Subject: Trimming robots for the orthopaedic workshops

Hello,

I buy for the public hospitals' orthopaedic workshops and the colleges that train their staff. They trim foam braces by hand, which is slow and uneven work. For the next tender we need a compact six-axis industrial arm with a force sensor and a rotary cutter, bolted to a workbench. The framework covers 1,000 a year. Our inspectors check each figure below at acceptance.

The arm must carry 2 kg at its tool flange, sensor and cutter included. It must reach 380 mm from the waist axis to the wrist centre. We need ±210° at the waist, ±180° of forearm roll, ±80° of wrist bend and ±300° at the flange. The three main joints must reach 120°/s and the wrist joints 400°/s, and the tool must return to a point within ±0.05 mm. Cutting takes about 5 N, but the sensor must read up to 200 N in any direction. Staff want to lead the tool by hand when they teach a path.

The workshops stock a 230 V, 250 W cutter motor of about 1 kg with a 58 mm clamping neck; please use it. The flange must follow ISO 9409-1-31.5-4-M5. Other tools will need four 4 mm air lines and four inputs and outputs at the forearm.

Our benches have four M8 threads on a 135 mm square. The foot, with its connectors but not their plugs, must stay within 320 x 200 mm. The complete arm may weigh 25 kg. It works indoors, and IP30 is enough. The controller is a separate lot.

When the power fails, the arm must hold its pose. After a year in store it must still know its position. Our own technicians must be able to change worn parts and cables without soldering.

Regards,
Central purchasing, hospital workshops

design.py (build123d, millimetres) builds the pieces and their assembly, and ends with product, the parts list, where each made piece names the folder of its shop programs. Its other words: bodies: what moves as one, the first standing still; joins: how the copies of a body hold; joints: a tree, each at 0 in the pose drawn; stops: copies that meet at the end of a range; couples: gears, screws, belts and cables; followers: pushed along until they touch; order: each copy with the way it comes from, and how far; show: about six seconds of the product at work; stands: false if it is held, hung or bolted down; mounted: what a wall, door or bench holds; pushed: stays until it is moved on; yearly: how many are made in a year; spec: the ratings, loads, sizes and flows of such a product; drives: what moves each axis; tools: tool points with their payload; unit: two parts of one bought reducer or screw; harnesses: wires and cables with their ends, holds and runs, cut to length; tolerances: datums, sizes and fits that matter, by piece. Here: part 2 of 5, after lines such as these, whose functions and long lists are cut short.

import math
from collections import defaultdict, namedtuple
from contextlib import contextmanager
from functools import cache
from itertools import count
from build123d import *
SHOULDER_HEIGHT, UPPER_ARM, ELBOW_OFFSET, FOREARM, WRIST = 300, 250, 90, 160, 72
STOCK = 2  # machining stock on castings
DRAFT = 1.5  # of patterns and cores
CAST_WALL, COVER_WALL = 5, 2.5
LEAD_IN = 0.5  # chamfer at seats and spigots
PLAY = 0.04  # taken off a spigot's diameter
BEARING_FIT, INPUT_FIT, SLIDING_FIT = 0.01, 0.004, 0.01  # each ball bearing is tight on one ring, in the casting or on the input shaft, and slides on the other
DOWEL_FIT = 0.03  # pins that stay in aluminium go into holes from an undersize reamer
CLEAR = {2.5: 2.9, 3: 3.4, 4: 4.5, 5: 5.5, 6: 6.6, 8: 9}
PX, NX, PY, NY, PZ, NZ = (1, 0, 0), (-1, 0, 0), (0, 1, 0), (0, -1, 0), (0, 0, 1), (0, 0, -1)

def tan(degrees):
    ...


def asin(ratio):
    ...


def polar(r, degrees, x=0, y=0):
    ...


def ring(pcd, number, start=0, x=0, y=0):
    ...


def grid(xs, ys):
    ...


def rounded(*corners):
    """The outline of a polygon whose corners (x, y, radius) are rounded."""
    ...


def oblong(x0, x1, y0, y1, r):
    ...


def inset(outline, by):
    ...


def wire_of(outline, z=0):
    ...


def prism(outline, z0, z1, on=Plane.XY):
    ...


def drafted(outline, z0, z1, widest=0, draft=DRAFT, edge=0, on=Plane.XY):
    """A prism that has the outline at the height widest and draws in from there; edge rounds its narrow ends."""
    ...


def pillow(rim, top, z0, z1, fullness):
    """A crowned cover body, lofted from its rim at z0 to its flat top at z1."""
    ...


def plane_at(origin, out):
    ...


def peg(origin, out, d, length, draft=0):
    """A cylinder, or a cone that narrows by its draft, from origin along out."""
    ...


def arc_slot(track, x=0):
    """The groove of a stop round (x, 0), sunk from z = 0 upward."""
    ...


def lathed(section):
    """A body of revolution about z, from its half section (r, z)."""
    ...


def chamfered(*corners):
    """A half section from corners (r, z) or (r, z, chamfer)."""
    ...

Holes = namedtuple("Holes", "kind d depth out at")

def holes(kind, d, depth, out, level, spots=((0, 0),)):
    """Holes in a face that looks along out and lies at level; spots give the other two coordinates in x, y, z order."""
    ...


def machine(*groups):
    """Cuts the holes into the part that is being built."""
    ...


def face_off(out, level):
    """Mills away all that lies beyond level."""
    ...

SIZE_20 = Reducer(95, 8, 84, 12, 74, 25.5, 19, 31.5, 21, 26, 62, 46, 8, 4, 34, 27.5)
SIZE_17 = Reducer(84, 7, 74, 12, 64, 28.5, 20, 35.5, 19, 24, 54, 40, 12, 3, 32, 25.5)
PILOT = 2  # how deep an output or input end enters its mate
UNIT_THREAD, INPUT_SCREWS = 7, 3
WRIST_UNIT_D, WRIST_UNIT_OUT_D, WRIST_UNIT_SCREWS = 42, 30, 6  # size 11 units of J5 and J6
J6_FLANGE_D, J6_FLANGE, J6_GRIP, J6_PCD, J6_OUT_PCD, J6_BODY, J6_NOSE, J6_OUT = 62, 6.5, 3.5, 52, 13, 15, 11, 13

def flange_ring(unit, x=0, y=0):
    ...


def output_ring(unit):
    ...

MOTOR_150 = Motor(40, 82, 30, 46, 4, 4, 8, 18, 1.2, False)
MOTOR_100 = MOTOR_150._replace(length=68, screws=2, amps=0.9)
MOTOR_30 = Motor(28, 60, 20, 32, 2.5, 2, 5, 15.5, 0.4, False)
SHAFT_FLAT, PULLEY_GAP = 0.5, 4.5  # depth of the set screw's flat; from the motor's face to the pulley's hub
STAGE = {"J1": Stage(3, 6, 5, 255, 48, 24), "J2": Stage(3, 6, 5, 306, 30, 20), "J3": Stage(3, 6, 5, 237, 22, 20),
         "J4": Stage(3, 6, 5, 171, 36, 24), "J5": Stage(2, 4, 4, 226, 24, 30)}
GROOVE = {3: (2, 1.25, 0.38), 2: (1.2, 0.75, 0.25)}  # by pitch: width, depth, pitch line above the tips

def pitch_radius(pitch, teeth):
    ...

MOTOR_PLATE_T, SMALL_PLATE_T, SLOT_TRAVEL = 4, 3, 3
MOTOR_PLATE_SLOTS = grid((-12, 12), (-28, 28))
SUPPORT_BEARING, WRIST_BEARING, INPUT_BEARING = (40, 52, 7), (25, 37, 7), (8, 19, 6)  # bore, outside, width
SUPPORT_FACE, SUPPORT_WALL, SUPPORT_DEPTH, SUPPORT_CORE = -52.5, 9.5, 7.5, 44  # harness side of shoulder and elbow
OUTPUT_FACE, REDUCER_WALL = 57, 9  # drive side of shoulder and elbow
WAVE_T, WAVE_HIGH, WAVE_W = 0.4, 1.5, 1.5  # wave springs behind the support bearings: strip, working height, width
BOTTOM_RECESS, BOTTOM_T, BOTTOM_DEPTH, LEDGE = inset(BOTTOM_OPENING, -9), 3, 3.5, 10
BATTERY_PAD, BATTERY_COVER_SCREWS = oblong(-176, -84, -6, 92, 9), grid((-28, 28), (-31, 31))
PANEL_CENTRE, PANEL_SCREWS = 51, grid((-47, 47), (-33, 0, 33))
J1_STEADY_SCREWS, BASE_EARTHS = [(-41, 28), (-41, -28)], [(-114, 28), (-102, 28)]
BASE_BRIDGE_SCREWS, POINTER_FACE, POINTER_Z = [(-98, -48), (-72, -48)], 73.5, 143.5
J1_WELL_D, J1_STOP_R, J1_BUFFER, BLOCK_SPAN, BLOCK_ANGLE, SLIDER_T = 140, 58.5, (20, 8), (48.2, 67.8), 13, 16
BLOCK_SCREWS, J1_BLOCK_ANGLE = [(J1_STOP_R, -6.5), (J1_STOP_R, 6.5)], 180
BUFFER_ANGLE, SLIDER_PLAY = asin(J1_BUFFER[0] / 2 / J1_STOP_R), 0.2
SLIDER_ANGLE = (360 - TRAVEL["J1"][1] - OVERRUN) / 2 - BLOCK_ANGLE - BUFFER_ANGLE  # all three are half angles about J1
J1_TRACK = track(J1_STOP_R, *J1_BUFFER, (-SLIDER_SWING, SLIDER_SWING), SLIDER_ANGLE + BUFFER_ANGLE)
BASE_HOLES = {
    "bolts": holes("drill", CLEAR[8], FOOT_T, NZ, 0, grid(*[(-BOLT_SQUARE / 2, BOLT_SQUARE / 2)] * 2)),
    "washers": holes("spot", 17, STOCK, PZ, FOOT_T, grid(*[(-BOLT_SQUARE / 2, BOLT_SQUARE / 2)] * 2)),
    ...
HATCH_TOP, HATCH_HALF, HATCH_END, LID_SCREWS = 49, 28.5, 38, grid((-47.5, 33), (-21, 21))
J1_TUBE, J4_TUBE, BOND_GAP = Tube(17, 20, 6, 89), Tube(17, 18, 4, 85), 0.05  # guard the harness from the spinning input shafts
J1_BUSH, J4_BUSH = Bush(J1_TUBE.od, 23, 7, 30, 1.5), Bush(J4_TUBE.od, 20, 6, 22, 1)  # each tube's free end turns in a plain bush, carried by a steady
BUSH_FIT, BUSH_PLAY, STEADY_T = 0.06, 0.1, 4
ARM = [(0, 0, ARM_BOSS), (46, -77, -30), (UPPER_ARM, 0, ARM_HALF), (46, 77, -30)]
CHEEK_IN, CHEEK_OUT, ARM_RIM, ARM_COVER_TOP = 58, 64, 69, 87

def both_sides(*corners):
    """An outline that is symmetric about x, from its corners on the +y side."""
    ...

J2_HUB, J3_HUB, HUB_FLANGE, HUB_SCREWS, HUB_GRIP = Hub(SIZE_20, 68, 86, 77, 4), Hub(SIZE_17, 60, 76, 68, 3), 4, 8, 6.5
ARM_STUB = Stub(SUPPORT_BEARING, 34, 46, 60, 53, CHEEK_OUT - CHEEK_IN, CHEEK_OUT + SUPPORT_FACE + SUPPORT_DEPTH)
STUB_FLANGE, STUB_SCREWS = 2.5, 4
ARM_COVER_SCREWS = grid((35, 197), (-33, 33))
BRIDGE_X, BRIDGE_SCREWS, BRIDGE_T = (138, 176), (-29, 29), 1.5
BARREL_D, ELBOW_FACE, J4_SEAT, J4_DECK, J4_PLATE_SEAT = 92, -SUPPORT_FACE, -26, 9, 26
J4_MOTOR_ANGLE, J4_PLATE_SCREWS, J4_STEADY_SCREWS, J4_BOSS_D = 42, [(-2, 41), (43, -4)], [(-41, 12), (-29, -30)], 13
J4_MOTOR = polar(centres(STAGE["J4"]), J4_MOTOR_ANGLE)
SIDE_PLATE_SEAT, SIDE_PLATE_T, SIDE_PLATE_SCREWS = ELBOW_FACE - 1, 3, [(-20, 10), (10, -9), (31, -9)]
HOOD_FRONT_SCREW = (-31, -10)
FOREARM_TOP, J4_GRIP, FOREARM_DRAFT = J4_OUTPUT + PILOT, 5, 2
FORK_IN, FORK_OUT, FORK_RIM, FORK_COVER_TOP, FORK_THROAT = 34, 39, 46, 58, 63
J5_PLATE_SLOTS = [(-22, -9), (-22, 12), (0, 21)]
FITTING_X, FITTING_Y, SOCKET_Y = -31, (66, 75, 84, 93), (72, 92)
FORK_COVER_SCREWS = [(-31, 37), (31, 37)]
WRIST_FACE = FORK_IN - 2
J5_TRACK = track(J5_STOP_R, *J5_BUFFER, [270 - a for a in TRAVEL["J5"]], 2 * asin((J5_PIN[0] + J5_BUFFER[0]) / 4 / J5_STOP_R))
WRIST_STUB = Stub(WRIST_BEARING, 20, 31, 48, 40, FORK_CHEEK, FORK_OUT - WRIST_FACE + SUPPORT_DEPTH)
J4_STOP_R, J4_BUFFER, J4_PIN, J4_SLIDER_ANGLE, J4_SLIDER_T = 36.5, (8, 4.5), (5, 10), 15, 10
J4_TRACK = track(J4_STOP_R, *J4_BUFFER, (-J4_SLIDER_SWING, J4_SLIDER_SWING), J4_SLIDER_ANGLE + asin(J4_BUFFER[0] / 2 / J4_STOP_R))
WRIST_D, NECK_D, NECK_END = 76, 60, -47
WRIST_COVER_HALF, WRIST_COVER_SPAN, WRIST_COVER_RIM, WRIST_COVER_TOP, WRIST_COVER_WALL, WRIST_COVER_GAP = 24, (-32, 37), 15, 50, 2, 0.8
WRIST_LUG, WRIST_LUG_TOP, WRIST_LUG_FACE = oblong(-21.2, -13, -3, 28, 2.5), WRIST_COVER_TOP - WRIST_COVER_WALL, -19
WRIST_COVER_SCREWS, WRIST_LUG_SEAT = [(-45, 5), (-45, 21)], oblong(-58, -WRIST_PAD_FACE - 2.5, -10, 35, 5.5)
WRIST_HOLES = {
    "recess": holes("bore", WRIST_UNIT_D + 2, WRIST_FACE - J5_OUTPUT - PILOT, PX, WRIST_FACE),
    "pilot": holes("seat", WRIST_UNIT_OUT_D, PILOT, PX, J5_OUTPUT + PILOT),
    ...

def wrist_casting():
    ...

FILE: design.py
def make_wrist_housing():
    outside, core = wrist_casting()
    with BuildPart() as housing:
        add(outside)
        add(core, mode=Mode.SUBTRACT)
        for out, level in ((PX, WRIST_FACE), (NX, -WRIST_FACE), (NZ, NECK_END), (NY, -WRIST_LUG_TOP)):
            face_off(out, level)
        add(prism(WRIST_LUG_SEAT, WRIST_LUG_FACE - 5, WRIST_LUG_FACE, Plane.YZ), mode=Mode.SUBTRACT)
        add(Plane.YZ.offset(-WRIST_FACE).location * arc_slot(J5_TRACK), mode=Mode.SUBTRACT)
        machine(*WRIST_HOLES.values())
    return housing.part


# ---------------------------------------------------------------- Moulded covers, all pulled along z
# rim: the level of the parting; skin: the outer body; room: what the core forms; notches: openings that the core forms in the walls; pins: holes that the cavity forms.
Shell = namedtuple("Shell", "rim skin room bosses notches pins")
COVER_BOSS_D, COVER_WELL_D = 8.5, 6.2
ARM_COVER_RIM, ARM_COVER_ROLL, ARM_COVER_FULLNESS, ARM_COVER_SEAT = inset(ARM, 2.3), 15, 2.6, 80
FORK_COVER_RIM, FORK_COVER_ROLL, FORK_COVER_SEAT = [(0, 0, 40.3), (31, 130, 12), (-31, 130, 12)], 9, 54.5
FORK_VENT = (27, 48, 78, 6)  # x, from y, to y, width
MESH_LAP, MESH_T, MESH_SEAT = 2.5, 0.3, FORK_COVER_TOP - COVER_WALL + 0.3  # a black mesh in a rebate behind the vent keeps chips and probes out
FITTING_WINDOW_D, SOCKET_WINDOW_D = 10, 11
HOOD_FRONT, HOOD_BACK = -45, 91
HOOD_RIM = rounded((HOOD_FRONT, -70, 12), (HOOD_BACK, -70, 12), (HOOD_BACK, 134, 16), (5, 178, 52), (HOOD_FRONT, 112, 110))
HOOD_SIDE = rounded((-36, -62, 6), (85, -62, 6), (85, 127, 8), (6, 160, 45), (-36, 110, 80))
HOOD_HALF, HOOD_SEAT, HOOD_UNDER, HOOD_HEEL, HOOD_FULLNESS = 57, 56, -42, 52, 3.5
SHUT_OFF = 3  # lean of the edges of notches, along which the mould shuts on itself
HOOD_SCREWS = [HOOD_FRONT_SCREW, (-13, 124), (79, 119), (80, 55), (46, -33)]
WRIST_COVER_SEAT, WRIST_COVER_LINES = WRIST_LUG_FACE - WRIST_COVER_WALL, [oblong(-20, 20, 7.4, 8.6, 0.4), oblong(-8, 8, -0.6, 1.4, 0.6)]


def screw_wells(spots, foot, seat, top):
    """Bosses that stand on foot, and the stepped holes of screws whose heads bear at seat."""
    bosses = [peg((x, y, foot), PZ, COVER_BOSS_D, top - foot, -1) for x, y in spots]
    r, well = CLEAR[3] / 2, COVER_WELL_D / 2
    pin = lathed([(0, foot), (r, foot), (r + (seat - foot) * tan(0.6), seat), (well, seat), (well + 0.2, top + 1), (0, top + 1)])
    return bosses, [Pos(x, y) * pin for x, y in spots]


def hollow(rim, top, z0, z1, fullness):
    """The room inside a pillow."""
    return pillow(inset(rim, COVER_WALL - 0.1), inset(top, 0.5), z0 - 1, z1 - COVER_WALL, fullness)


def walled_off(room, end):
    """The room up to a wall along the plane end, with a round in the corner."""
    inside = end.offset(-COVER_WALL)
    room = room.split(inside, Keep.BOTTOM)
    return room.fillet(COVER_WALL / 2, room.faces().filter_by(inside)[0].edges().sort_by(Axis.Z)[1:])


def window(x, y0, y1, width, z0, z1):
    r = width / 2
    return drafted([(x, y0 + r, r), (x, y1 - r, r)], z0, z1, z1, 2)


def vent_outline(margin):
    x, y0, y1, width = FORK_VENT
    return [(x, y, width / 2 + margin) for y in (y0 + width / 2, y1 - width / 2)]


def moulded(shell):
    with BuildPart() as cover:
        add(shell.skin)
        for boss in shell.bosses:
            if boss.bounding_box().min.Z < shell.rim - 1:
                add(boss.split(Plane.XY.offset(shell.rim), Keep.BOTTOM))
        for cut in (shell.room, *shell.notches, *shell.pins):
            add(cut, mode=Mode.SUBTRACT)
    return cover.part


@cache
def arm_cover_shell():
    sizes = ARM_COVER_RIM, inset(ARM_COVER_RIM, ARM_COVER_ROLL), ARM_RIM, ARM_COVER_TOP, ARM_COVER_FULLNESS
    bosses, pins = screw_wells(ARM_COVER_SCREWS, CHEEK_OUT, ARM_COVER_SEAT, ARM_COVER_TOP)
    return Shell(ARM_RIM, pillow(*sizes), hollow(*sizes).cut(*bosses), bosses, [], pins)


@cache
def forearm_cover_shell(side):
    """Both are drawn as the left one; the right one, which is mirrored, has holes for the two sockets in place of the air fittings' window."""
    sizes = FORK_COVER_RIM, inset(FORK_COVER_RIM, FORK_COVER_ROLL), FORK_RIM, FORK_COVER_TOP, 2.6
    bosses, pins = screw_wells(FORK_COVER_SCREWS, FORK_OUT, FORK_COVER_SEAT, FORK_COVER_TOP)
    end = Plane((0, FOREARM_TOP, FORK_RIM), z_dir=(0, 1, tan(DRAFT)))
    low, high = FORK_COVER_TOP - 5, FORK_COVER_TOP + 1
    pins.append(window(*FORK_VENT, low + 1, high))
    if side == "left":
        pins.append(window(FITTING_X, FITTING_Y[0], FITTING_Y[-1], 7, low, high).fuse(*[peg((FITTING_X, y, high), NZ, FITTING_WINDOW_D, high - low, 2) for y in FITTING_Y]))
    else:
        pins += [peg((FITTING_X, y, high), NZ, SOCKET_WINDOW_D, high - low, 2) for y in SOCKET_Y]
    room = walled_off(hollow(*sizes), end).cut(*bosses).fuse(prism(vent_outline(MESH_LAP + 0.3), low, MESH_SEAT))
    return Shell(FORK_RIM, pillow(*sizes).split(end, Keep.BOTTOM), room, bosses, [], pins)


@cache
def elbow_cover_shell():
    end = Plane((0, HOOD_UNDER, 0), z_dir=(0, -1, tan(1)))
    notches = [peg((ELBOW_OFFSET, 0, HOOD_HALF + 1), NZ, BARREL_D + 2.5, HOOD_HALF + 2, -SHUT_OFF),
               drafted(oblong(HOOD_HEEL, 110, -60, -18, 5), -1, HOOD_HALF + 1, -1, SHUT_OFF),
               peg((0, HOOD_UNDER + 5, 0), NY, 2 * J4_STOP_R + J4_TRACK.width + 2, 15)]
    _, pins = screw_wells(HOOD_SCREWS, HOOD_HALF - COVER_WALL - 0.5, HOOD_SEAT, HOOD_HALF)
    room = hollow(HOOD_RIM, HOOD_SIDE, 0, HOOD_HALF + 0.3, HOOD_FULLNESS).split(Plane.XY.offset(HOOD_HALF - COVER_WALL), Keep.BOTTOM)  # flat where it lies on the side plate
    return Shell(0, pillow(HOOD_RIM, HOOD_SIDE, 0, HOOD_HALF, HOOD_FULLNESS).split(end, Keep.BOTTOM), walled_off(room, end), [], notches, pins)


def wrist_cap(wall):
    """Flat in front, with a tight edge toward the elbow and a long roll toward the flange."""
    (low, high), foot = WRIST_COVER_SPAN, WRIST_COVER_RIM - 10
    lean = (WRIST_COVER_TOP - foot) * tan(1.2)
    flank = rounded((low, foot, 3), (high, foot, 3), (high - lean, WRIST_COVER_TOP, 7), (low + lean, WRIST_COVER_TOP, 28))
    cap = prism(inset(flank, wall), -30, 30, Plane.YZ).split(Plane.XY.offset(WRIST_COVER_RIM - wall), Keep.TOP)
    for side in (1, -1):
        cap = cap.split(Plane((side * (WRIST_COVER_HALF - wall), 0, WRIST_COVER_RIM), z_dir=(side, 0, tan(1.2))), Keep.BOTTOM)
    return cap.fillet(1.2 if wall else 2, [edge for edge in cap.edges() if abs(edge.center().X) > 1 and edge.center().Z > WRIST_COVER_RIM + 1])


def wrist_saddle():
    """The housing's barrel and neck, with the gap that the cover keeps from them."""
    return peg((-60, 0, 0), PX, WRIST_D + 2 * WRIST_COVER_GAP, 120) + peg((0, 0, 0), NY, NECK_D + 2 * WRIST_COVER_GAP, 70)


def wrist_cover_pins(reach=5):
    """The screws' holes and wells in the flank, which a slide forms."""
    r, well = CLEAR[3] / 2, COVER_WELL_D / 2
    pin = lathed([(0, -WRIST_COVER_WALL), (r, -WRIST_COVER_WALL), (r + 0.05, 0), (well, 0), (well + reach * tan(3), reach), (0, reach)])
    return [plane_at((WRIST_COVER_SEAT, z, -y), NX).location * pin for y, z in WRIST_COVER_SCREWS]


@cache
def wrist_cover_shell():
    seats = [drafted(oblong(0.9 - WRIST_COVER_HALF, WRIST_LUG_FACE, z - 4.5, z + 4.5, 1), -y - 4.5, WRIST_LUG_TOP + 0.5, WRIST_LUG_TOP + 0.5, 0.6) for y, z in WRIST_COVER_SCREWS]
    lines = [drafted(line, WRIST_COVER_TOP - 0.5, WRIST_COVER_TOP + 0.5, WRIST_COVER_TOP + 0.5, 5) for line in WRIST_COVER_LINES]  # two shallow grooves across the face
    return Shell(WRIST_COVER_RIM, wrist_cap(0), wrist_cap(WRIST_COVER_WALL).cut(*seats), [], [wrist_saddle(), *wrist_cover_pins()], lines)


@cache
def make_arm_cover():
    return moulded(arm_cover_shell())


@cache
def make_elbow_cover_left():
    return moulded(elbow_cover_shell())


def make_elbow_cover_right():
    return mirror(make_elbow_cover_left(), Plane.YZ)


def make_forearm_cover_left():
    return moulded(forearm_cover_shell("left"))


def make_forearm_cover_right():
    return mirror(moulded(forearm_cover_shell("right")), Plane.YZ)


def make_wrist_cover():
    return moulded(wrist_cover_shell())


# ---------------------------------------------------------------- Sheet pieces: the underside is z = 0
Plate = namedtuple("Plate", "t outline windows holes")


def slot(x, y, width, degrees=0):
    return [(*polar(way * SLOT_TRAVEL / 2, degrees, x, y), width / 2) for way in (-1, 1)]


def motor_screws(motor, x=0, y=0):
    return ring(motor.pcd, motor.screws, 45, x, y)


def plate(t, outline, windows=(), **named):
    return Plate(t, outline, windows, {name: holes(kind, d, t, PZ, t, spots) for name, (kind, d, spots) in named.items()})


def sheet_piece(sizes):
    with BuildPart() as piece:
        with BuildSketch():
            add(Face(wire_of(sizes.outline)))
            for opening in sizes.windows:
                add(Face(wire_of(opening)), mode=Mode.SUBTRACT)
        extrude(amount=sizes.t)
        machine(*sizes.holes.values())
    return piece.part


Bracket = namedtuple("Bracket", "unit gap height")  # gap: from the joint's axis to the tongue that the harness is tied to
J1_BRACKET, J4_BRACKET, TONGUE_W, TIE_REACH = Bracket(SIZE_20, 7.5, 56), Bracket(SIZE_17, 6.5, 15), 8, 7.5
BATTERY_BOARD, BATTERY_BOARD_AT, BATTERY_BOARD_HOLES, BOARD_T, STANDOFF = (56, 44), (-135, 16), grid((-24, 24), (-18, 18)), 1.6, (4.2, 8)
RECEPTACLE_AT, RECEPTACLE_D, RECEPTACLE_SCREWS = [(20, 10), (-20, 10)], 28, grid((-14, 14), (-14, 14))
AIR_INLETS, EARTH_AT, PACK_SCREWS = [(x, -24) for x in (34, 23, 12, 1)], (-28, -22), [(-15, 0), (15, 0)]
POST, POSTS, POST_CLIP_X, BASE_TIE = 8, [(62, 82), (-29, 82)], -11, (-50, -37)
# The harnesses part at plug pairs, which snap into cut-outs: in the base bridge's wall (by their height) and in the hood's plug plate (by their y).
BASE_PLUGS = {"arm motors": ("Micro-Fit 2x6", 16), "wrist motors": ("Micro-Fit 2x7", 30), "encoders": ("DF11 2x15", 43), "hand": ("DF11 2x5", 54)}
HOOD_PLUGS = {"hand lines": ("DF11 2x5", -18), "wrist encoders": ("DF11 2x6", -9), "J5 power": ("Micro-Fit 2x3", 1), "J6 power": ("Micro-Fit 2x2", 12.5)}
CUT_OUT = {"Micro-Fit": (3, 1.4, 9), "DF11": (2, 2.5, 5.5)}  # pitch, length beyond the pitches, width
BASE_BRIDGE_T, PLUG_WALL_X, PLUG_WALL_Y, PLUG_WALL_H = 2, -113, (-49, -10), 61
PLUG_PLATE_X, PLUG_PLATE_W, PLUG_SCREW_X, UNION_Y = -40.5, 20, -36, (23, 33, 43, 53)


def cut_out(plug, x, y, row):
    family, ways = plug.split(" 2x")
    pitch, beyond, width = CUT_OUT[family]
    a, b = ((pitch * int(ways) + beyond) / 2, width / 2)[::1 if row == PX else -1]
    return oblong(x - a, x + a, y - b, y + b, 0.4)


def steady(bush, screws, nose=(0, 0)):
    """The countersunk screws centre it: their holes and the bush's seat are made in one jig."""
    return plate(STEADY_T, [(*nose, bush.od / 2 + 4.5), *[(x, y, 6.5) for x, y in screws]], screws=("sink", CLEAR[4], screws), bush=("ream", bush.od, [(0, 0)]))


def bracket_screws(bracket):
    return [output_ring(bracket.unit)[k] for k in (0, -1)]


# The bottom plate is built outer face up.
BOTTOM_PLATE = plate(BOTTOM_T, inset(BOTTOM_RECESS, 0.3), screws=("sink", CLEAR[3], [p[:2] for p in BASE_HOLES["bottom"].at]),
                     standoffs=("drill", STANDOFF[0], [(BATTERY_BOARD_AT[0] + x, -BATTERY_BOARD_AT[1] - y) for x, y in BATTERY_BOARD_HOLES]))
PANEL = plate(3, oblong(-52, 52, -41, 41, 7), screws=("bore", CLEAR[3], PANEL_SCREWS), receptacles=("bore", RECEPTACLE_D + 0.4, RECEPTACLE_AT),
              flanges=("thread", 3, [(a + x, b + y) for a, b in RECEPTACLE_AT for x, y in RECEPTACLE_SCREWS]),
              air=("thread", 6, AIR_INLETS), earth=("thread", 4, [EARTH_AT]))
BATTERY_COVER = plate(1.5, oblong(-39, 39, -36, 36, 5), screws=("bore", CLEAR[3], BATTERY_COVER_SCREWS), pack=("bore", CLEAR[3], PACK_SCREWS))
SHOULDER_LID = plate(1.5, oblong(SUPPORT_FACE + 0.5, HATCH_END - 0.5, -32, 32, 4), screws=("bore", CLEAR[3], LID_SCREWS))
MOTOR_PLATE = plate(MOTOR_PLATE_T, oblong(-21.5, 21.5, -34, 34, 4), [slot(x, y, CLEAR[4]) for x, y in MOTOR_PLATE_SLOTS],
                    pilot=("bore", MOTOR_150.pilot + 0.3, [(0, 0)]), motor=("thread", MOTOR_150.screw, motor_screws(MOTOR_150)))
J4_MOTOR_SCREWS = ring(MOTOR_100.pcd, MOTOR_100.screws, -45, *J4_MOTOR)
J4_MOTOR_PLATE = plate(MOTOR_PLATE_T, [(*J4_PLATE_SCREWS[1], 7.5), (*J4_MOTOR_SCREWS[0], 5), (*J4_MOTOR, 19.5), (*J4_MOTOR_SCREWS[1], 5), (*J4_PLATE_SCREWS[0], 7.5)],
                       [slot(x, y, CLEAR[4], J4_MOTOR_ANGLE) for x, y in J4_PLATE_SCREWS],
                       pilot=("bore", MOTOR_100.pilot + 0.3, [J4_MOTOR]), motor=("thread", MOTOR_100.screw, J4_MOTOR_SCREWS))
J1_GUARD = [(0, 0, 62), (-41, 38.5, 6.5), (-41, -38.5, 6.5)]  # J1's steady spans the column, and keeps the harness's coil off belt and pulley
J1_STEADY = steady(J1_BUSH, J1_STEADY_SCREWS)._replace(outline=J1_GUARD)
J4_STEADY = steady(J4_BUSH, J4_STEADY_SCREWS, polar(-2, J4_MOTOR_ANGLE))  # lifts off past the motor
PLUG_PLATE = plate(2.5, oblong(-PLUG_PLATE_W / 2, PLUG_PLATE_W / 2, POSTS[1][0] - 4.5, POSTS[0][0] + 4.5, 3), [cut_out(plug, 0, y, PX) for plug, y in HOOD_PLUGS.values()],
                   screws=("bore", CLEAR[3], [(PLUG_SCREW_X - PLUG_PLATE_X, y) for y, _ in POSTS]), air=("thread", 6, [(0, y) for y in UNION_Y]))
J5_MOTOR_PLATE = plate(SMALL_PLATE_T, rounded((-27, -16, 3), (15, -16, 3), (15, 27, 8), (-10, 27, 5), (-27, 18, 4)), [slot(x, y, CLEAR[3], 90) for x, y in J5_PLATE_SLOTS],
                       pilot=("bore", MOTOR_30.pilot + 0.3, [(0, 0)]), motor=("thread", MOTOR_30.screw, motor_screws(MOTOR_30)))
ELBOW_SIDE_PLATE = plate(SIDE_PLATE_T, [(-30, -31, 5), (46, -33, 4.5), (ELBOW_OFFSET, 0, -49), (80, 55, 4.5), (79, 119, 5), (-13, 124, 5), (-25, 90, 10)],
                         [rounded((-24, 22, 8), (34, 22, 6), (52, 62, 10), (48, 88, 8), (-24, 88, 8)), oblong(22, 72, 96, 115, 6)],
                         screws=("sink", CLEAR[3], SIDE_PLATE_SCREWS), posts=("sink", CLEAR[3], POSTS), hood=("thread", 3, HOOD_SCREWS))
HARNESS_BRIDGE = plate(BRIDGE_T, rounded((-4, -33.5, 3), (4, -33.5, 3), (4, -3, 1), (11, -3, 0.8), (11, -5, 0.8), (13, -5, 0.8), (13, 5, 0.8), (11, 5, 0.8),
                                         (11, 3, 0.8), (4, 3, 1), (4, 33.5, 3), (-4, 33.5, 3)), screws=("bore", CLEAR[3], [(0, y) for y in BRIDGE_SCREWS]))
# The base bridge's foot with its tongue, and its wall, drawn with x downward; each begins and ends at the bend.
BRIDGE_FOOT = [(PLUG_WALL_X + 2 * BASE_BRIDGE_T, PLUG_WALL_Y[0], 0), (-105, PLUG_WALL_Y[0], 1), (-102, -51.3, 2), (-66, -51.3, 2), (-66, -41, 2), (-46, -41, 0.6), (-46, -42.5, 0.6),
               (-43, -42.5, 1), (-43, -31.5, 1), (-46, -31.5, 0.6), (-46, -33, 0.6), (-78, -33, 6), (-104, PLUG_WALL_Y[1], 3), (PLUG_WALL_X + 2 * BASE_BRIDGE_T, PLUG_WALL_Y[1], 0)]
PLUG_WALL = [(-2 * BASE_BRIDGE_T, PLUG_WALL_Y[1], 0), (-PLUG_WALL_H, PLUG_WALL_Y[1], 6), (-PLUG_WALL_H, PLUG_WALL_Y[0], 6), (-2 * BASE_BRIDGE_T, PLUG_WALL_Y[0], 0)]
PLUG_WALL_WINDOWS = [cut_out(plug, -height, sum(PLUG_WALL_Y) / 2, PY) for plug, height in BASE_PLUGS.values()]
BLOCK = both_sides(*[(x, x * tan(BLOCK_ANGLE), 2) for x in BLOCK_SPAN[::-1]])
J1_STOP_BLOCK = plate(J1_TRACK.depth, BLOCK, screws=("sink", CLEAR[4], BLOCK_SCREWS))


def slider_outline(inner, outer, half_angle, corner=1):
    """A sector that runs between two walls of these radii."""
    outline = []
    for r in (outer - SLIDER_PLAY, -inner - SLIDER_PLAY):
        middle = abs(r - corner) + 0.01
        x, y = polar(middle, math.copysign(half_angle - asin(corner / middle), r))
        outline += [(x, -y, corner), (0, 0, r), (x, y, corner)]
    return outline


J1_STOP_SLIDER = plate(SLIDER_T, slider_outline(SIZE_20.od / 2, J1_WELL_D / 2, SLIDER_ANGLE))
J4_STOP_SLIDER = plate(J4_SLIDER_T, slider_outline(J4_STOP_R - J4_TRACK.width / 2, J4_STOP_R + J4_TRACK.width / 2, J4_SLIDER_ANGLE))


def make_base_bridge():
    bend, wall = 2 * BASE_BRIDGE_T, Plane((PLUG_WALL_X, 0, 0), x_dir=NZ, z_dir=PX)  # outer radius
    with BuildPart() as bridge:
        add(prism(rounded(*BRIDGE_FOOT), 0, BASE_BRIDGE_T))
        with BuildSketch(Plane.YZ.offset(PLUG_WALL_X + bend)):
            with Locations((PLUG_WALL_Y[0], 0)):
                Rectangle(PLUG_WALL_Y[1] - PLUG_WALL_Y[0], BASE_BRIDGE_T, align=Align.MIN)
        revolve(axis=Axis((PLUG_WALL_X + bend, 0, bend), PY), revolution_arc=90)
        add(prism(rounded(*PLUG_WALL), 0, BASE_BRIDGE_T, wall))
        add([prism(opening, 0, BASE_BRIDGE_T, wall) for opening in PLUG_WALL_WINDOWS], mode=Mode.SUBTRACT)
        machine(holes("thread", 3, BASE_BRIDGE_T, PZ, BASE_BRIDGE_T, BASE_BRIDGE_SCREWS))
    return bridge.part


def make_plug_plate():
    return sheet_piece(PLUG_PLATE)


def make_j1_tube_steady():
    return sheet_piece(J1_STEADY)


def make_j4_tube_steady():
    return sheet_piece(J4_STEADY)


def make_j4_stop_slider():
    return sheet_piece(J4_STOP_SLIDER)


def make_j1_stop_block():
    return sheet_piece(J1_STOP_BLOCK)


def make_j1_stop_slider():
    return sheet_piece(J1_STOP_SLIDER)


def make_bottom_plate():
    return sheet_piece(BOTTOM_PLATE)


def make_connector_panel():
    return sheet_piece(PANEL)


def make_battery_cover():
    return sheet_piece(BATTERY_COVER)


def make_shoulder_lid():
    return sheet_piece(SHOULDER_LID)


def make_motor_plate():
    return sheet_piece(MOTOR_PLATE)


def make_j4_motor_plate():
    return sheet_piece(J4_MOTOR_PLATE)


def make_j5_motor_plate():
    return sheet_piece(J5_MOTOR_PLATE)


def make_elbow_side_plate_left():
    return sheet_piece(ELBOW_SIDE_PLATE)


def make_elbow_side_plate_right():
    return mirror(make_elbow_side_plate_left(), Plane.YZ)


def make_harness_bridge():
    return sheet_piece(HARNESS_BRIDGE)


POST_HOLES = [holes("tap", 3, 8, PZ, SIDE_PLATE_SEAT), holes("tap", 3, 8, NZ, -SIDE_PLATE_SEAT), holes("thread", 3, POST, PX, POST / 2, [(0, POST_CLIP_X)]),
              holes("thread", 3, POST, PY, POST / 2, [(0, PLUG_SCREW_X)])]


def make_tie_post():
    with BuildPart() as post:
        Box(POST, POST, 2 * SIDE_PLATE_SEAT)
        machine(*POST_HOLES)
    return post.part


def bracket_foot(bracket):
    """From the end of the bend to the two ears that lie under the output's screws."""
    (x, y), r, start, half = bracket_screws(bracket)[0], bracket.unit.out_m + 0.8, bracket.gap + 2 * BRIDGE_T, TONGUE_W / 2
    side = [(start, -half, 0), (x - r, -half, 1), (x - r, -y - r, r - 1), (x + r, -y - r, r)]
    return side + [(a, -b, c) for a, b, c in side[::-1]]


def bracket_tongue(root, tip):
    """The tongue, with a head that keeps the tie on; tip lies at a smaller x than root."""
    half = TONGUE_W / 2
    side = [(root, half, 0), (tip + 2, half, 0.6), (tip + 2, half + 1.5, 0.6), (tip, half + 1.5, 0.8)]
    return side + [(a, -b, c) for a, b, c in side[::-1]]


def harness_bracket(bracket):
    bend = 2 * BRIDGE_T  # outer radius
    with BuildPart() as piece:
        add(prism(rounded(*bracket_foot(bracket)), 0, BRIDGE_T))
        with BuildSketch(Plane.YZ.offset(bracket.gap + bend)):
            Rectangle(TONGUE_W, BRIDGE_T, align=(Align.CENTER, Align.MIN))
        revolve(axis=Axis((bracket.gap + bend, 0, bend), PY), revolution_arc=90)
        add(prism(rounded(*bracket_tongue(-bend, -bracket.height)), 0, BRIDGE_T, Plane((bracket.gap, 0, 0), x_dir=NZ, z_dir=PX)))
        machine(holes("drill", CLEAR[bracket.unit.out_m], BRIDGE_T, PZ, BRIDGE_T, bracket_screws(bracket)))
    return piece.part

def make_j1_harness_bracket():
    return harness_bracket(J1_BRACKET)


def make_j4_harness_bracket():
    return harness_bracket(J4_BRACKET)


# ---------------------------------------------------------------- Turned pieces, all about z
Turned = namedtuple("Turned", "section holes")


def turned_piece(sizes, *cuts):
    with BuildPart() as piece:
        with BuildSketch(Plane.XZ):
            Polygon(*sizes.section, align=None)
        revolve(axis=Axis.Z)
        for cut in cuts:
            add(cut, mode=Mode.SUBTRACT)
        machine(*sizes.holes.values())
    return piece.part


HUB_TOP = CHEEK_OUT + HUB_FLANGE - OUTPUT_FACE
HUB_BEARING_SEAT, END_FLOAT = HUB_TOP - INPUT_BEARING[2], 0.6


def hub_sizes(hub):
    """Joins a reducer's output (z = 0) to the arm's cheek, and lets the input shaft's bearing float"""
    unit, under, seat = hub.unit, CHEEK_OUT - OUTPUT_FACE, (INPUT_BEARING[1] + 2 * SLIDING_FIT) / 2
    spigot, pilot = (hub.spigot - PLAY) / 2, unit.out_d / 2
    section = chamfered((seat - 1.5, 0), (pilot, 0), (pilot, -PILOT, LEAD_IN), (spigot, -PILOT, LEAD_IN), (spigot, under), (hub.flange / 2, under, LEAD_IN),
                        (hub.flange / 2, HUB_TOP, LEAD_IN), (seat, HUB_TOP, LEAD_IN), (seat, HUB_BEARING_SEAT - END_FLOAT), (seat - 1.5, HUB_BEARING_SEAT - END_FLOAT))
    return Turned(section, {"output": holes("drill", CLEAR[unit.out_m], HUB_TOP, PZ, HUB_TOP, output_ring(unit)),
                            "heads": holes("spot", 2 * unit.out_m, HUB_TOP - HUB_GRIP, PZ, HUB_TOP, output_ring(unit)),
                            "flange": holes("drill", CLEAR[hub.screw], HUB_FLANGE, PZ, HUB_TOP, ring(hub.pcd, HUB_SCREWS, 22.5))})


def stub_sizes(stub):
    """Hollow journal that the harness runs through. It slides in its bearing, against a wave spring; z = 0 bears on the cheek"""
    bore, journal, spigot, collar = stub.bore / 2, (stub.bearing[0] - SLIDING_FIT) / 2, (stub.spigot - PLAY) / 2, stub.bearing[0] / 2 + 1.8
    shoulder = stub.bearing[2] + WAVE_HIGH - stub.length
    section = chamfered((bore, -stub.length, 1), (journal, -stub.length, LEAD_IN), (journal, shoulder), (collar, shoulder), (collar, -stub.cheek),
                        (spigot, -stub.cheek, LEAD_IN), (spigot, 0), (stub.flange / 2, 0), (stub.flange / 2, STUB_FLANGE, 1), (bore, STUB_FLANGE, 2))
    return Turned(section, {"flange": holes("drill", CLEAR[3], STUB_FLANGE, PZ, STUB_FLANGE, ring(stub.pcd, STUB_SCREWS, 45))})


INPUT_FLANGE, INPUT_FLANGE_D, INPUT_BODY_D = 4, 37, 14  # the screws are sunk, so the end that spins beside the harness is smooth


def input_shaft_tip(unit):
    return unit.in_z + unit.out_z + CHEEK_OUT + MOTOR_150.shaft_length - OUTPUT_FACE


def input_shaft_sizes(unit):
    """Screwed to the reducer's input end (z = 0), it runs back through its bore to the pulley"""
    shoulder, tip = unit.in_z + unit.out_z + HUB_BEARING_SEAT, input_shaft_tip(unit)
    pilot, body, journal = (unit.bore - SLIDING_FIT) / 2, INPUT_BODY_D / 2, (INPUT_BEARING[0] + INPUT_FIT) / 2
    section = chamfered((0, -INPUT_FLANGE), (INPUT_FLANGE_D / 2, -INPUT_FLANGE, LEAD_IN), (INPUT_FLANGE_D / 2, 0), (pilot, 0), (pilot, 20), (body, 24), (body, shoulder - 3),
                        (journal + 1.2, shoulder), (journal, shoulder), (journal, tip, LEAD_IN), (0, tip))
    return Turned(section, {"flange": holes("sink", CLEAR[3], INPUT_FLANGE, NZ, -INPUT_FLANGE, ring(unit.in_pcd, INPUT_SCREWS))})


SHAFT_FLAT_LENGTH = 14


def shaft_flat(d, tip):
    return prism(oblong(d / 2 - SHAFT_FLAT, d, -d, d, 0), tip - SHAFT_FLAT_LENGTH, tip)


RING_PULLEY_L, RING_PULLEY_COLLAR, TOOTH_CORNER = 10, 1, 0.3


def tip_radius(pitch, teeth):
    return round(pitch_radius(pitch, teeth) - GROOVE[pitch][2], 2)


def grooves(pitch, teeth, z0, z1):
    width, depth, _ = GROOVE[pitch]
    root = tip_radius(pitch, teeth) - depth + width / 2
    groove = prism([(root, 0, width / 2), (root + depth, 0, width / 2)], z0, z1)
    return [Rot(0, 0, 360 * k / teeth) * groove for k in range(teeth)]


def ring_pulley_sizes(unit, stage):
    """Screwed to the hollow input end (z = 0)"""
    tip, pilot = tip_radius(stage.pitch, stage.driven), unit.in_d / 2
    section = chamfered((unit.bore / 2, 0), (pilot, 0), (pilot, -PILOT, LEAD_IN), (tip + 2, -PILOT, LEAD_IN), (tip + 2, RING_PULLEY_COLLAR), (tip, RING_PULLEY_COLLAR),
                        (tip, RING_PULLEY_L, 0.3), (unit.bore / 2, RING_PULLEY_L))
    return Turned(section, {"screws": holes("drill", CLEAR[3], RING_PULLEY_L, PZ, RING_PULLEY_L, ring(unit.in_pcd, INPUT_SCREWS))})


def ring_groove(stage):
    """The outline of a groove for an HTD 3M belt; rounded corners lead from the teeth's tips into its root"""
    (width, depth, _), tip = GROOVE[stage.pitch], tip_radius(stage.pitch, stage.driven)
    angle = asin((width / 2 + TOOTH_CORNER) / (tip - TOOTH_CORNER))
    side = [(*polar(TOOTH_CORNER, angle + 90, *polar(tip, angle)), 0), (*polar(tip - TOOTH_CORNER, angle), -TOOTH_CORNER)]
    return [(tip + depth, 0, 0), *side, (tip - depth + width / 2, 0, width / 2), *[(x, -y, r) for x, y, r in side[::-1]]]


def ring_pulley(unit, stage):
    groove = prism(ring_groove(stage), RING_PULLEY_COLLAR, RING_PULLEY_L)
    return turned_piece(ring_pulley_sizes(unit, stage), [Rot(0, 0, 360 * k / stage.driven) * groove for k in range(stage.driven)])


def guard_tube(sizes, *groups):
    """Drawn tube, bonded into the link at z = 0; the bond cures with the steady on, which centres the other end"""
    with BuildPart() as guard:
        with BuildSketch():
            Circle(sizes.od / 2)
            Circle(sizes.bore / 2, mode=Mode.SUBTRACT)
        extrude(amount=sizes.length)
        machine(*groups)
    return guard.part


# The J4 stop's pin stands in a ring that lies on the reducer's flange (z = 0) under its screws, and keeps the slider in its groove
STOP_RING_D, STOP_RING_T, STOP_RING_GRIP, J4_PIN_AT = SIZE_17.od - 1, 5, 1.8, (0, -SIZE_17.pcd / 2)
J4_STOP_RING = Turned(chamfered((SIZE_17.body / 2 + 0.1, 0, 0.3), (STOP_RING_D / 2, 0, 0.3), (STOP_RING_D / 2, STOP_RING_T, 0.3), (SIZE_17.body / 2 + 0.1, STOP_RING_T, 0.3)),
                      {"screws": holes("drill", CLEAR[3], STOP_RING_T, PZ, STOP_RING_T, flange_ring(SIZE_17)),
                       "heads": holes("spot", 6, STOP_RING_T - STOP_RING_GRIP, PZ, STOP_RING_T, flange_ring(SIZE_17)),
                       "pin": holes("ream", J4_PIN[0] - 0.02, STOP_RING_T, PZ, STOP_RING_T, [J4_PIN_AT])})

# A carrier on the J1 tube's free end (z = 0) takes the harness round with the shoulder, so that it doesn't twist in the tube.
# Its two set screws stand in holes of the tube
CARRIER_D, CARRIER_T, CARRIER_FACE, CARRIER_HUB_D, CARRIER_SEAT, CARRIER_MOUTH_D = 56, 3, 6, 29.5, 9, 28
CARRIER_CLIP_AT, CARRIER_CLIP_ANGLE = (0, -23.5), -115
J1_TUBE_HOLES = [holes("drill", 3, 2, way, way[0] * J1_TUBE.od / 2, [(0, J1_TUBE.length - CARRIER_SEAT / 2)]) for way in (PX, NX)]
CARRIER_SCREWS = {f"{side} set screw": holes("thread", 3, (CARRIER_HUB_D - J1_TUBE.bore) / 2, way, way[0] * CARRIER_HUB_D / 2, [(0, -CARRIER_SEAT / 2)])
                  for side, way in (("front", PX), ("rear", NX))}
J1_CARRIER = Turned(chamfered(((J1_TUBE.od + BUSH_PLAY) / 2, -CARRIER_SEAT, LEAD_IN), (CARRIER_HUB_D / 2, -CARRIER_SEAT, 0.3), (CARRIER_HUB_D / 2, CARRIER_FACE - CARRIER_T),
                              (CARRIER_D / 2, CARRIER_FACE - CARRIER_T, 0.3), (CARRIER_D / 2, CARRIER_FACE, LEAD_IN), (CARRIER_MOUTH_D / 2, CARRIER_FACE, 1.5), (J1_TUBE.bore / 2, 1),
                              (J1_TUBE.bore / 2, 0), ((J1_TUBE.od + BUSH_PLAY) / 2, 0)),
                    {"clip": holes("thread", 3, CARRIER_T, PZ, CARRIER_FACE, [CARRIER_CLIP_AT]), **CARRIER_SCREWS})

# Tool flange to ISO 9409-1-31.5-4-M5; its face is z = 0, as for all pieces of the hand.
FLANGE_D, FLANGE_T, FLANGE_PCD, FLANGE_RECESS, FLANGE_DOWEL, FLANGE_SPIGOT = 40, 8, 31.5, (20, 6), 5, 7
FLANGE_PILOT = FLANGE_D - 0.02  # the middle of the standard's h8
FLANGE_BACK = WRIST + NECK_END - J6_OUT
DOWEL_AT, DOWEL_OUT = polar(FLANGE_PCD / 2, 90), 2.5
J6_DOWEL, J6_DOWEL_AT, J6_DOWEL_IN = (3, 10), polar(8, 45), 4.5  # clocks the flange on the J6 output
TOOL_FLANGE = Turned(chamfered((0, FLANGE_RECESS[1]), (FLANGE_RECESS[0] / 2, FLANGE_RECESS[1]), (FLANGE_RECESS[0] / 2, 0, LEAD_IN), (FLANGE_PILOT / 2, 0, LEAD_IN),
                               (FLANGE_PILOT / 2, FLANGE_T, LEAD_IN), (12.5, FLANGE_T), (12.5, FLANGE_BACK), ((FLANGE_SPIGOT - PLAY) / 2, FLANGE_BACK),
                               ((FLANGE_SPIGOT - PLAY) / 2, FLANGE_BACK + PILOT, LEAD_IN), (0, FLANGE_BACK + PILOT)),
                     {"screws": holes("drill", CLEAR[3], FLANGE_BACK - FLANGE_RECESS[1], NZ, FLANGE_RECESS[1], ring(J6_OUT_PCD, 4)),
                      "heads": holes("spot", 6, 3, NZ, FLANGE_RECESS[1], ring(J6_OUT_PCD, 4)),
                      "tool": holes("thread", 5, FLANGE_T, NZ, 0, ring(FLANGE_PCD, 4, 45)),
                      "dowel": holes("ream", FLANGE_DOWEL, FLANGE_T, NZ, 0, [DOWEL_AT]),
                      "J6 dowel": holes("ream", J6_DOWEL[0], FLANGE_BACK - FLANGE_RECESS[1], NZ, FLANGE_RECESS[1], [J6_DOWEL_AT])})

# Force sensor: an adapter shaped like a hat carries the upper ring, the board and the shell with its socket; only tool and handle hang on the lower ring.
SENSOR_D, SHELL_SPAN, SHELL_EDGE = 88, (0, 17), 1.5
SENSOR_TOP, SENSOR_UNDER, LOWER_RING_D = 14, -5, 81
ADAPTER_D, ADAPTER_TOP, ADAPTER_T, ADAPTER_HAT_D, ADAPTER_GAP = 84, 21, 4, 46, 1  # its rim laps round the J6 reducer's flange, and keeps chips off the seal
SENSOR_BORE, UPPER_RING_D, UPPER_PCD, LOWER_PCD = 58, 82, 74, 70
# Beams and posts give about 1.4 microstrain a newton, 280 at the rated 200 N; J5's peak torque stresses them to a quarter of their yield.
SENSOR_GAP, LEG_W, LEG_SPAN, POST_T, LEG_FILLET, BEAM_T, BEAM_L, LEGS = (1, 9), 12, (32, 36.5), 1.5, 1.6, 2, 30, 4
LEG_WINDOW = oblong(POST_T - LEG_W / 2, LEG_W / 2 - POST_T, *SENSOR_GAP, LEG_FILLET)
HANDLE_ANGLE, HANDLE_FOOT_HALF, HANDLE_SCREWS = -28, 10, [(35.5, -5.5), (35.5, 5.5)]
OUTLET_ANGLE, OUTLET_Z, CABLE_D, CORD_D = -112, 5.5, 4, 5  # the sensor's socket and its cable
TAB_ANGLES = {"Hand clip": 140, "Cable clip": -154}  # black tabs on the shell carry the clips of the cutter's cord and of the sensor's cable
CLIP_Z, TAB_SCREW_Z = -20, (4.5, 11.5)
SENSOR_BOARD_D, SENSOR_BOARD_HOLES, SPACER, SCREW_WAY = 54, [(-18, 0), (18, 0)], (5, 4), 9
GAUGE_PADS = (23, 12)  # radius and angle beside each leg
# The tool adapter hangs under the lower ring on three pairs of brass-plated screws. It houses the board, and the holder is screwed to its half-round tongue.
TOOL_RIM_D, TOOL_RIM_T, TOOL_NECK_D, TOOL_SEAT, TOOL_FLOOR, TONGUE_END, TONGUE_D = 78, 3, 62, -17, 3, -29, 54
TOOL_SCREWS = [polar(LOWER_PCD / 2, pair + way * 7) for pair in (37, 155, 295) for way in (-1, 1)]
TOOL_DOWEL, TOOL_DOWEL_AT, HOLDER_SCREWS = (4, 8), polar(LOWER_PCD / 2, 225), [(-14, -23.5), (14, -23.5)]
HANDLE_NOTCH = oblong(TOOL_NECK_D / 2 + 0.3, SENSOR_D / 2 + 2, -HANDLE_FOOT_HALF - 0.6, HANDLE_FOOT_HALF + 0.6, 3.2)
OVER_FLANGE, OVER_NOSE = (WRIST + NECK_END - below - ADAPTER_GAP for below in (J6_FLANGE, J6_NOSE))
SENSOR_ADAPTER = Turned(chamfered((8, -ADAPTER_T), (ADAPTER_HAT_D / 2, -ADAPTER_T, LEAD_IN), (ADAPTER_HAT_D / 2, SENSOR_TOP - PILOT, 2),
                                  ((SENSOR_BORE - PLAY) / 2, SENSOR_TOP - PILOT, LEAD_IN), ((SENSOR_BORE - PLAY) / 2, SENSOR_TOP), (UPPER_RING_D / 2 - 0.2, SENSOR_TOP, LEAD_IN),
                                  (UPPER_RING_D / 2 - 0.2, SHELL_SPAN[1]), (ADAPTER_D / 2, SHELL_SPAN[1]), (ADAPTER_D / 2, ADAPTER_TOP, LEAD_IN),
                                  (J6_FLANGE_D / 2 + ADAPTER_GAP, ADAPTER_TOP, LEAD_IN), (J6_FLANGE_D / 2 + ADAPTER_GAP, OVER_FLANGE), (WRIST_UNIT_D / 2 + ADAPTER_GAP, OVER_FLANGE, LEAD_IN),
                                  (WRIST_UNIT_D / 2 + ADAPTER_GAP, OVER_NOSE), (FLANGE_D / 2, OVER_NOSE, LEAD_IN), (FLANGE_D / 2, 0), (8, 0)),
                        {"flange": holes("drill", CLEAR[5], ADAPTER_T, PZ, 0, ring(FLANGE_PCD, 4, 45)),
                         "dowel": holes("bore", FLANGE_DOWEL + 0.03, DOWEL_OUT + 0.5, PZ, 0, [DOWEL_AT]),  # blind, so that the dowel can't drop on the board
                         "board": holes("thread", 3, ADAPTER_T, PZ, 0, SENSOR_BOARD_HOLES),
                         "ring": holes("sink", CLEAR[3], ADAPTER_TOP - SENSOR_TOP, PZ, ADAPTER_TOP, ring(UPPER_PCD, LEGS, 45))})
SENSOR_BODY = Turned(chamfered((TOOL_NECK_D / 2, SENSOR_UNDER, LEAD_IN), (LOWER_RING_D / 2, SENSOR_UNDER, 1), (LOWER_RING_D / 2, SENSOR_GAP[0] + 1),
                               ((UPPER_RING_D - BOND_GAP) / 2, SENSOR_GAP[1] + LEAD_IN), ((UPPER_RING_D - BOND_GAP) / 2, SENSOR_TOP, LEAD_IN), (SENSOR_BORE / 2, SENSOR_TOP, LEAD_IN),
                               (SENSOR_BORE / 2, SENSOR_UNDER + PILOT), (TOOL_NECK_D / 2, SENSOR_UNDER + PILOT)),
                     {"adapter": holes("thread", 3, SENSOR_TOP - SENSOR_GAP[1], PZ, SENSOR_TOP, ring(UPPER_PCD, LEGS, 45)),
                      "tool": holes("thread", 4, SENSOR_GAP[0] - SENSOR_UNDER, NZ, SENSOR_UNDER, TOOL_SCREWS),
                      "handle": holes("thread", 4, SENSOR_GAP[0] - SENSOR_UNDER, NZ, SENSOR_UNDER, [polar(y, HANDLE_ANGLE + 90, *polar(x, HANDLE_ANGLE)) for x, y in HANDLE_SCREWS]),
                      "dowel": holes("ream", TOOL_DOWEL[0] - DOWEL_FIT, SENSOR_GAP[0] - SENSOR_UNDER, NZ, SENSOR_UNDER, [TOOL_DOWEL_AT])})


def shell_threads(d, degrees, *heights):
    return Holes("thread", d, (SENSOR_D - UPPER_RING_D) / 2 + 1, (*polar(1, degrees), 0), [(*polar(SENSOR_D / 2, degrees), z) for z in heights])


SENSOR_SHELL = Turned(chamfered((UPPER_RING_D / 2, SHELL_SPAN[0], LEAD_IN), (SENSOR_D / 2, SHELL_SPAN[0], LEAD_IN), (SENSOR_D / 2, SHELL_SPAN[1], SHELL_EDGE), (UPPER_RING_D / 2, SHELL_SPAN[1], 0.3)),
                      {"outlet": shell_threads(8, OUTLET_ANGLE, OUTLET_Z), **{clip: shell_threads(3, angle, *TAB_SCREW_Z) for clip, angle in TAB_ANGLES.items()}})
CORD_TAB = plate(2.5, oblong(-7, 7, CLIP_Z - 4, SHELL_SPAN[1] - SHELL_EDGE, 2), screws=("bore", CLEAR[3], [(0, z) for z in TAB_SCREW_Z]), clip=("thread", 3, [(0, CLIP_Z)]))
TOOL_ADAPTER = Turned(chamfered((0, TONGUE_END), (TONGUE_D / 2, TONGUE_END, LEAD_IN), ((TOOL_NECK_D - PLAY) / 2, TOOL_SEAT - 1), ((TOOL_NECK_D - PLAY) / 2, SENSOR_UNDER - TOOL_RIM_T),
                                (TOOL_RIM_D / 2, SENSOR_UNDER - TOOL_RIM_T, 0.3), (TOOL_RIM_D / 2, SENSOR_UNDER, 0.3), ((TOOL_NECK_D - PLAY) / 2, SENSOR_UNDER),
                                ((TOOL_NECK_D - PLAY) / 2, SENSOR_UNDER + PILOT - 0.3, LEAD_IN), (SENSOR_BORE / 2, SENSOR_UNDER + PILOT - 0.3, 0.3),
                                (SENSOR_BORE / 2, TOOL_SEAT + TOOL_FLOOR), (0, TOOL_SEAT + TOOL_FLOOR)),
                      {"screws": holes("drill", CLEAR[4], TOOL_RIM_T, PZ, SENSOR_UNDER, TOOL_SCREWS),
                       "dowel": holes("drill", TOOL_DOWEL[0] + 0.2, TOOL_RIM_T, PZ, SENSOR_UNDER, [TOOL_DOWEL_AT]),
                       "holder": holes("tap", 5, 12, NX, 0, HOLDER_SCREWS)})


def make_j2_output_hub():
    return turned_piece(hub_sizes(J2_HUB))


def make_j3_output_hub():
    return turned_piece(hub_sizes(J3_HUB))


def make_arm_bearing_stub():
    return turned_piece(stub_sizes(ARM_STUB))


def make_wrist_bearing_stub():
    return turned_piece(stub_sizes(WRIST_STUB))


def make_j2_input_shaft():
    return turned_piece(input_shaft_sizes(SIZE_20), shaft_flat(INPUT_BEARING[0], input_shaft_tip(SIZE_20)))


def make_j3_input_shaft():
    return turned_piece(input_shaft_sizes(SIZE_17), shaft_flat(INPUT_BEARING[0], input_shaft_tip(SIZE_17)))


def make_j1_ring_pulley():
    return ring_pulley(SIZE_20, STAGE["J1"])


def make_j4_ring_pulley():
    return ring_pulley(SIZE_17, STAGE["J4"])


def make_j1_guard_tube():
    return guard_tube(J1_TUBE, *J1_TUBE_HOLES)


def make_j1_harness_carrier():
    return turned_piece(J1_CARRIER)


def make_j4_guard_tube():
    return guard_tube(J4_TUBE)


def make_j4_stop_ring():
    return turned_piece(J4_STOP_RING)


def make_tool_flange():
    return turned_piece(TOOL_FLANGE)


def make_sensor_adapter():
    return turned_piece(SENSOR_ADAPTER)


def make_sensor_shell():
    return turned_piece(SENSOR_SHELL)


def make_cord_tab():
    return sheet_piece(CORD_TAB)


def make_tool_adapter():
    return turned_piece(TOOL_ADAPTER, prism(oblong(-TOOL_RIM_D, 0, -TOOL_RIM_D, TOOL_RIM_D, 0), TONGUE_END, TOOL_SEAT),
                        Rot(0, 0, HANDLE_ANGLE) * prism(HANDLE_NOTCH, SENSOR_UNDER - TOOL_RIM_T, SENSOR_UNDER))


GAP_FLOOR = 19  # how near the axis the gap's cutter comes


def sensor_gaps(reach=SENSOR_D / 2):
    """The slots on both sides of a leg, seen from outside."""
    return [oblong(*sorted((way * LEG_W / 2, way * reach)), *SENSOR_GAP, LEG_FILLET) for way in (-1, 1)]


def leg_reliefs():
    """The pockets inside and outside a leg, seen from above."""
    return [oblong(*span, -BEAM_L / 2, BEAM_L / 2, 3.2) for span in ((GAP_FLOOR, LEG_SPAN[0]), (LEG_SPAN[1], SENSOR_D / 2 + 4))]


def make_sensor_body():
    """Two rings, joined by four T-shaped legs: a cross beam for loads along the axis on two thin posts for loads across it"""
    leg = [*[prism(slot, GAP_FLOOR, SENSOR_D, Plane.YZ) for slot in (*sensor_gaps(), LEG_WINDOW)], *[prism(relief, SENSOR_GAP[0], SENSOR_TOP) for relief in leg_reliefs()],
           prism(oblong(GAP_FLOOR, SENSOR_D, -BEAM_L / 2, BEAM_L / 2, 0), SENSOR_GAP[1] + BEAM_T, SENSOR_TOP)]
    return turned_piece(SENSOR_BODY, *[Rot(0, 0, 360 * k / LEGS) * cut for k in range(LEGS) for cut in leg])


# ---------------------------------------------------------------- Cutter holder and handle: x runs toward the bit
CUTTER_Z, CUTTER_NECK_D, SLEEVE_D, SLEEVE_END, COLLAR_D, COLLAR_START = -64, 58, 67, 86, 73, 72
WEB_X, WEB_HALF, WEB_TOP, WEB_DROP = (-12, 2.5), 36.5, TOOL_SEAT + PILOT, 47
LUG_X, LUG_HALF, LUG_DROP, PINCH_SCREWS = (34, 70), 8, 44, [(43, CUTTER_Z - 38.5), (61, CUTTER_Z - 38.5)]
SLIT, SLIT_START, SLIT_SAW_D, SLIT_SAW_AT, JAW_TOP = 2, 30, 63, (48, CUTTER_Z - 55), CUTTER_Z - 8
NOTCH_D = 8
CUTTER_SHOULDER_D, CUTTER_SEAT = 63, WEB_X[0] + 2.5  # the cutter is pushed home against the web
HANDLE_ROOT, HANDLE_END = (45.5, -3.5, 14.5), (88, -18, 12.5)  # the ends of the S: radius, height, diameter
HANDLE_SPIGOT, HANDLE_FOOT_T = (7, 15), 4.5
HANDLE_FOOT = both_sides((51, 3, 2), (41, HANDLE_FOOT_HALF, 5), (TOOL_NECK_D / 2 + 0.8, HANDLE_FOOT_HALF, 3))
HANDLE_HOLES = holes("drill", CLEAR[4], HANDLE_FOOT_T, PZ, SENSOR_UNDER, HANDLE_SCREWS)
GRIP_D, GRIP_BELLY, GRIP_L, GRIP_TIP_R, GRIP_CURVE = 14, 8, 28, 3, 45  # its widest place lies GRIP_BELLY from the mouth
HOLDER_HOLES = {
    "relief": holes("bore", CUTTER_NECK_D + 1.5, SLIT_START + SLIT / 2 - WEB_X[0], NX, WEB_X[0], [(0, CUTTER_Z)]),
    "cutter's seat": holes("bore", CUTTER_SHOULDER_D + 1, CUTTER_SEAT - WEB_X[0], NX, WEB_X[0], [(0, CUTTER_Z)]),
    "adapter's seat": holes("bore", TOOL_NECK_D + 0.4, WEB_TOP - TOOL_SEAT, PZ, WEB_TOP),
    "neck": holes("seat", CUTTER_NECK_D + 0.1, SLEEVE_END - SLIT_START, PX, SLEEVE_END, [(0, CUTTER_Z)]),
    "notches": holes("spot", NOTCH_D, SLEEVE_END - COLLAR_START + 1, PX, SLEEVE_END, ring(SLEEVE_D + NOTCH_D + 1, 6, 0, 0, CUTTER_Z)),
    "pinch screws": holes("drill", CLEAR[4], 2 * LUG_HALF, PY, LUG_HALF, PINCH_SCREWS),
    "heads": holes("spot", 9.5, -WEB_X[0] / 2, NX, WEB_X[0], HOLDER_SCREWS),
    "screws": holes("drill", CLEAR[5], -WEB_X[0], NX, WEB_X[0], HOLDER_SCREWS),
}
TONGUE_STEP, TONGUE_GAP = oblong(0, 20, -WEB_HALF - 7, WEB_HALF + 7, 6.5), 0.5  # where the adapter's tongue bears on the web


@cache
def holder_casting():
    top, low, back = WEB_TOP + 3, CUTTER_Z - WEB_DROP, WEB_X[0]

    def across(outline, half, edge=0):
        return drafted(outline, -half, half, edge=edge, on=Plane.XZ)

    with BuildPart() as outside:
        add(across(oblong(back, WEB_X[1], low, top, 2), WEB_HALF))  # web
        for d, start in ((SLEEVE_D, back + 1), (COLLAR_D, COLLAR_START)):
            add(peg((back, 0, CUTTER_Z), PX, d, 110) & across(oblong(start, SLEEVE_END + 3, low, top, 2), 45))
        add(across(oblong(*LUG_X, CUTTER_Z - LUG_DROP, CUTTER_Z - 20, 3), LUG_HALF, 1))
    return outside.part, peg((back - 25, 0, CUTTER_Z), PX, CUTTER_NECK_D - 2 * STOCK, SLEEVE_END - back + 53)


def make_cutter_holder():
    outside, core = holder_casting()
    with BuildPart() as holder:
        add(outside)
        add(core, mode=Mode.SUBTRACT)
        for out, level in ((PZ, WEB_TOP), (PX, SLEEVE_END)):
            face_off(out, level)
        add(prism(TONGUE_STEP, TONGUE_END - TONGUE_GAP, WEB_TOP), mode=Mode.SUBTRACT)
        machine(*HOLDER_HOLES.values())
        add(prism([(x, SLIT_SAW_AT[1], SLIT_SAW_D / 2) for x in (SLIT_SAW_AT[0], SLEEVE_END + 5)], -SLIT / 2, SLIT / 2, Plane.XZ), mode=Mode.SUBTRACT)
        add(prism(oblong(SLIT_START, SLIT_START + SLIT, -WEB_HALF, WEB_HALF, 0), CUTTER_Z - WEB_DROP, JAW_TOP), mode=Mode.SUBTRACT)  # frees the jaws
    return holder.part


@cache
def handle_casting():
    """A foot that lies under the sensor's lower ring, an arm that tapers as it falls in an S, and a spigot for the grip."""
    (x0, z0, d0), (x1, z1, d1), steps = HANDLE_ROOT, HANDLE_END, 8
    with BuildPart() as casting:
        for t in (k / steps for k in range(steps + 1)):
            fall, slope = (1 - math.cos(math.pi * t)) / 2, math.pi / 2 * math.sin(math.pi * t)
            with BuildSketch(Plane((x0 + (x1 - x0) * t, 0, z0 + (z1 - z0) * fall), x_dir=PY, z_dir=(x1 - x0, 0, (z1 - z0) * slope))):
                Circle((d0 + (d1 - d0) * t) / 2)
        loft()
        add(prism(HANDLE_FOOT, SENSOR_UNDER - HANDLE_FOOT_T, SENSOR_UNDER))
        add(peg((x1, 0, z1), PX, *HANDLE_SPIGOT))
        chamfer(casting.edges().sort_by(Axis.X)[-1], 1)
    return casting.part


def make_guide_handle():
    casting = handle_casting()
    with BuildPart() as handle:
        add(casting)
        machine(HANDLE_HOLES)
    return handle.part


GRIP_BORE, GRIP_DEPTH = HANDLE_SPIGOT[0] - 0.3, HANDLE_SPIGOT[1] + 0.5  # it stretches over the spigot
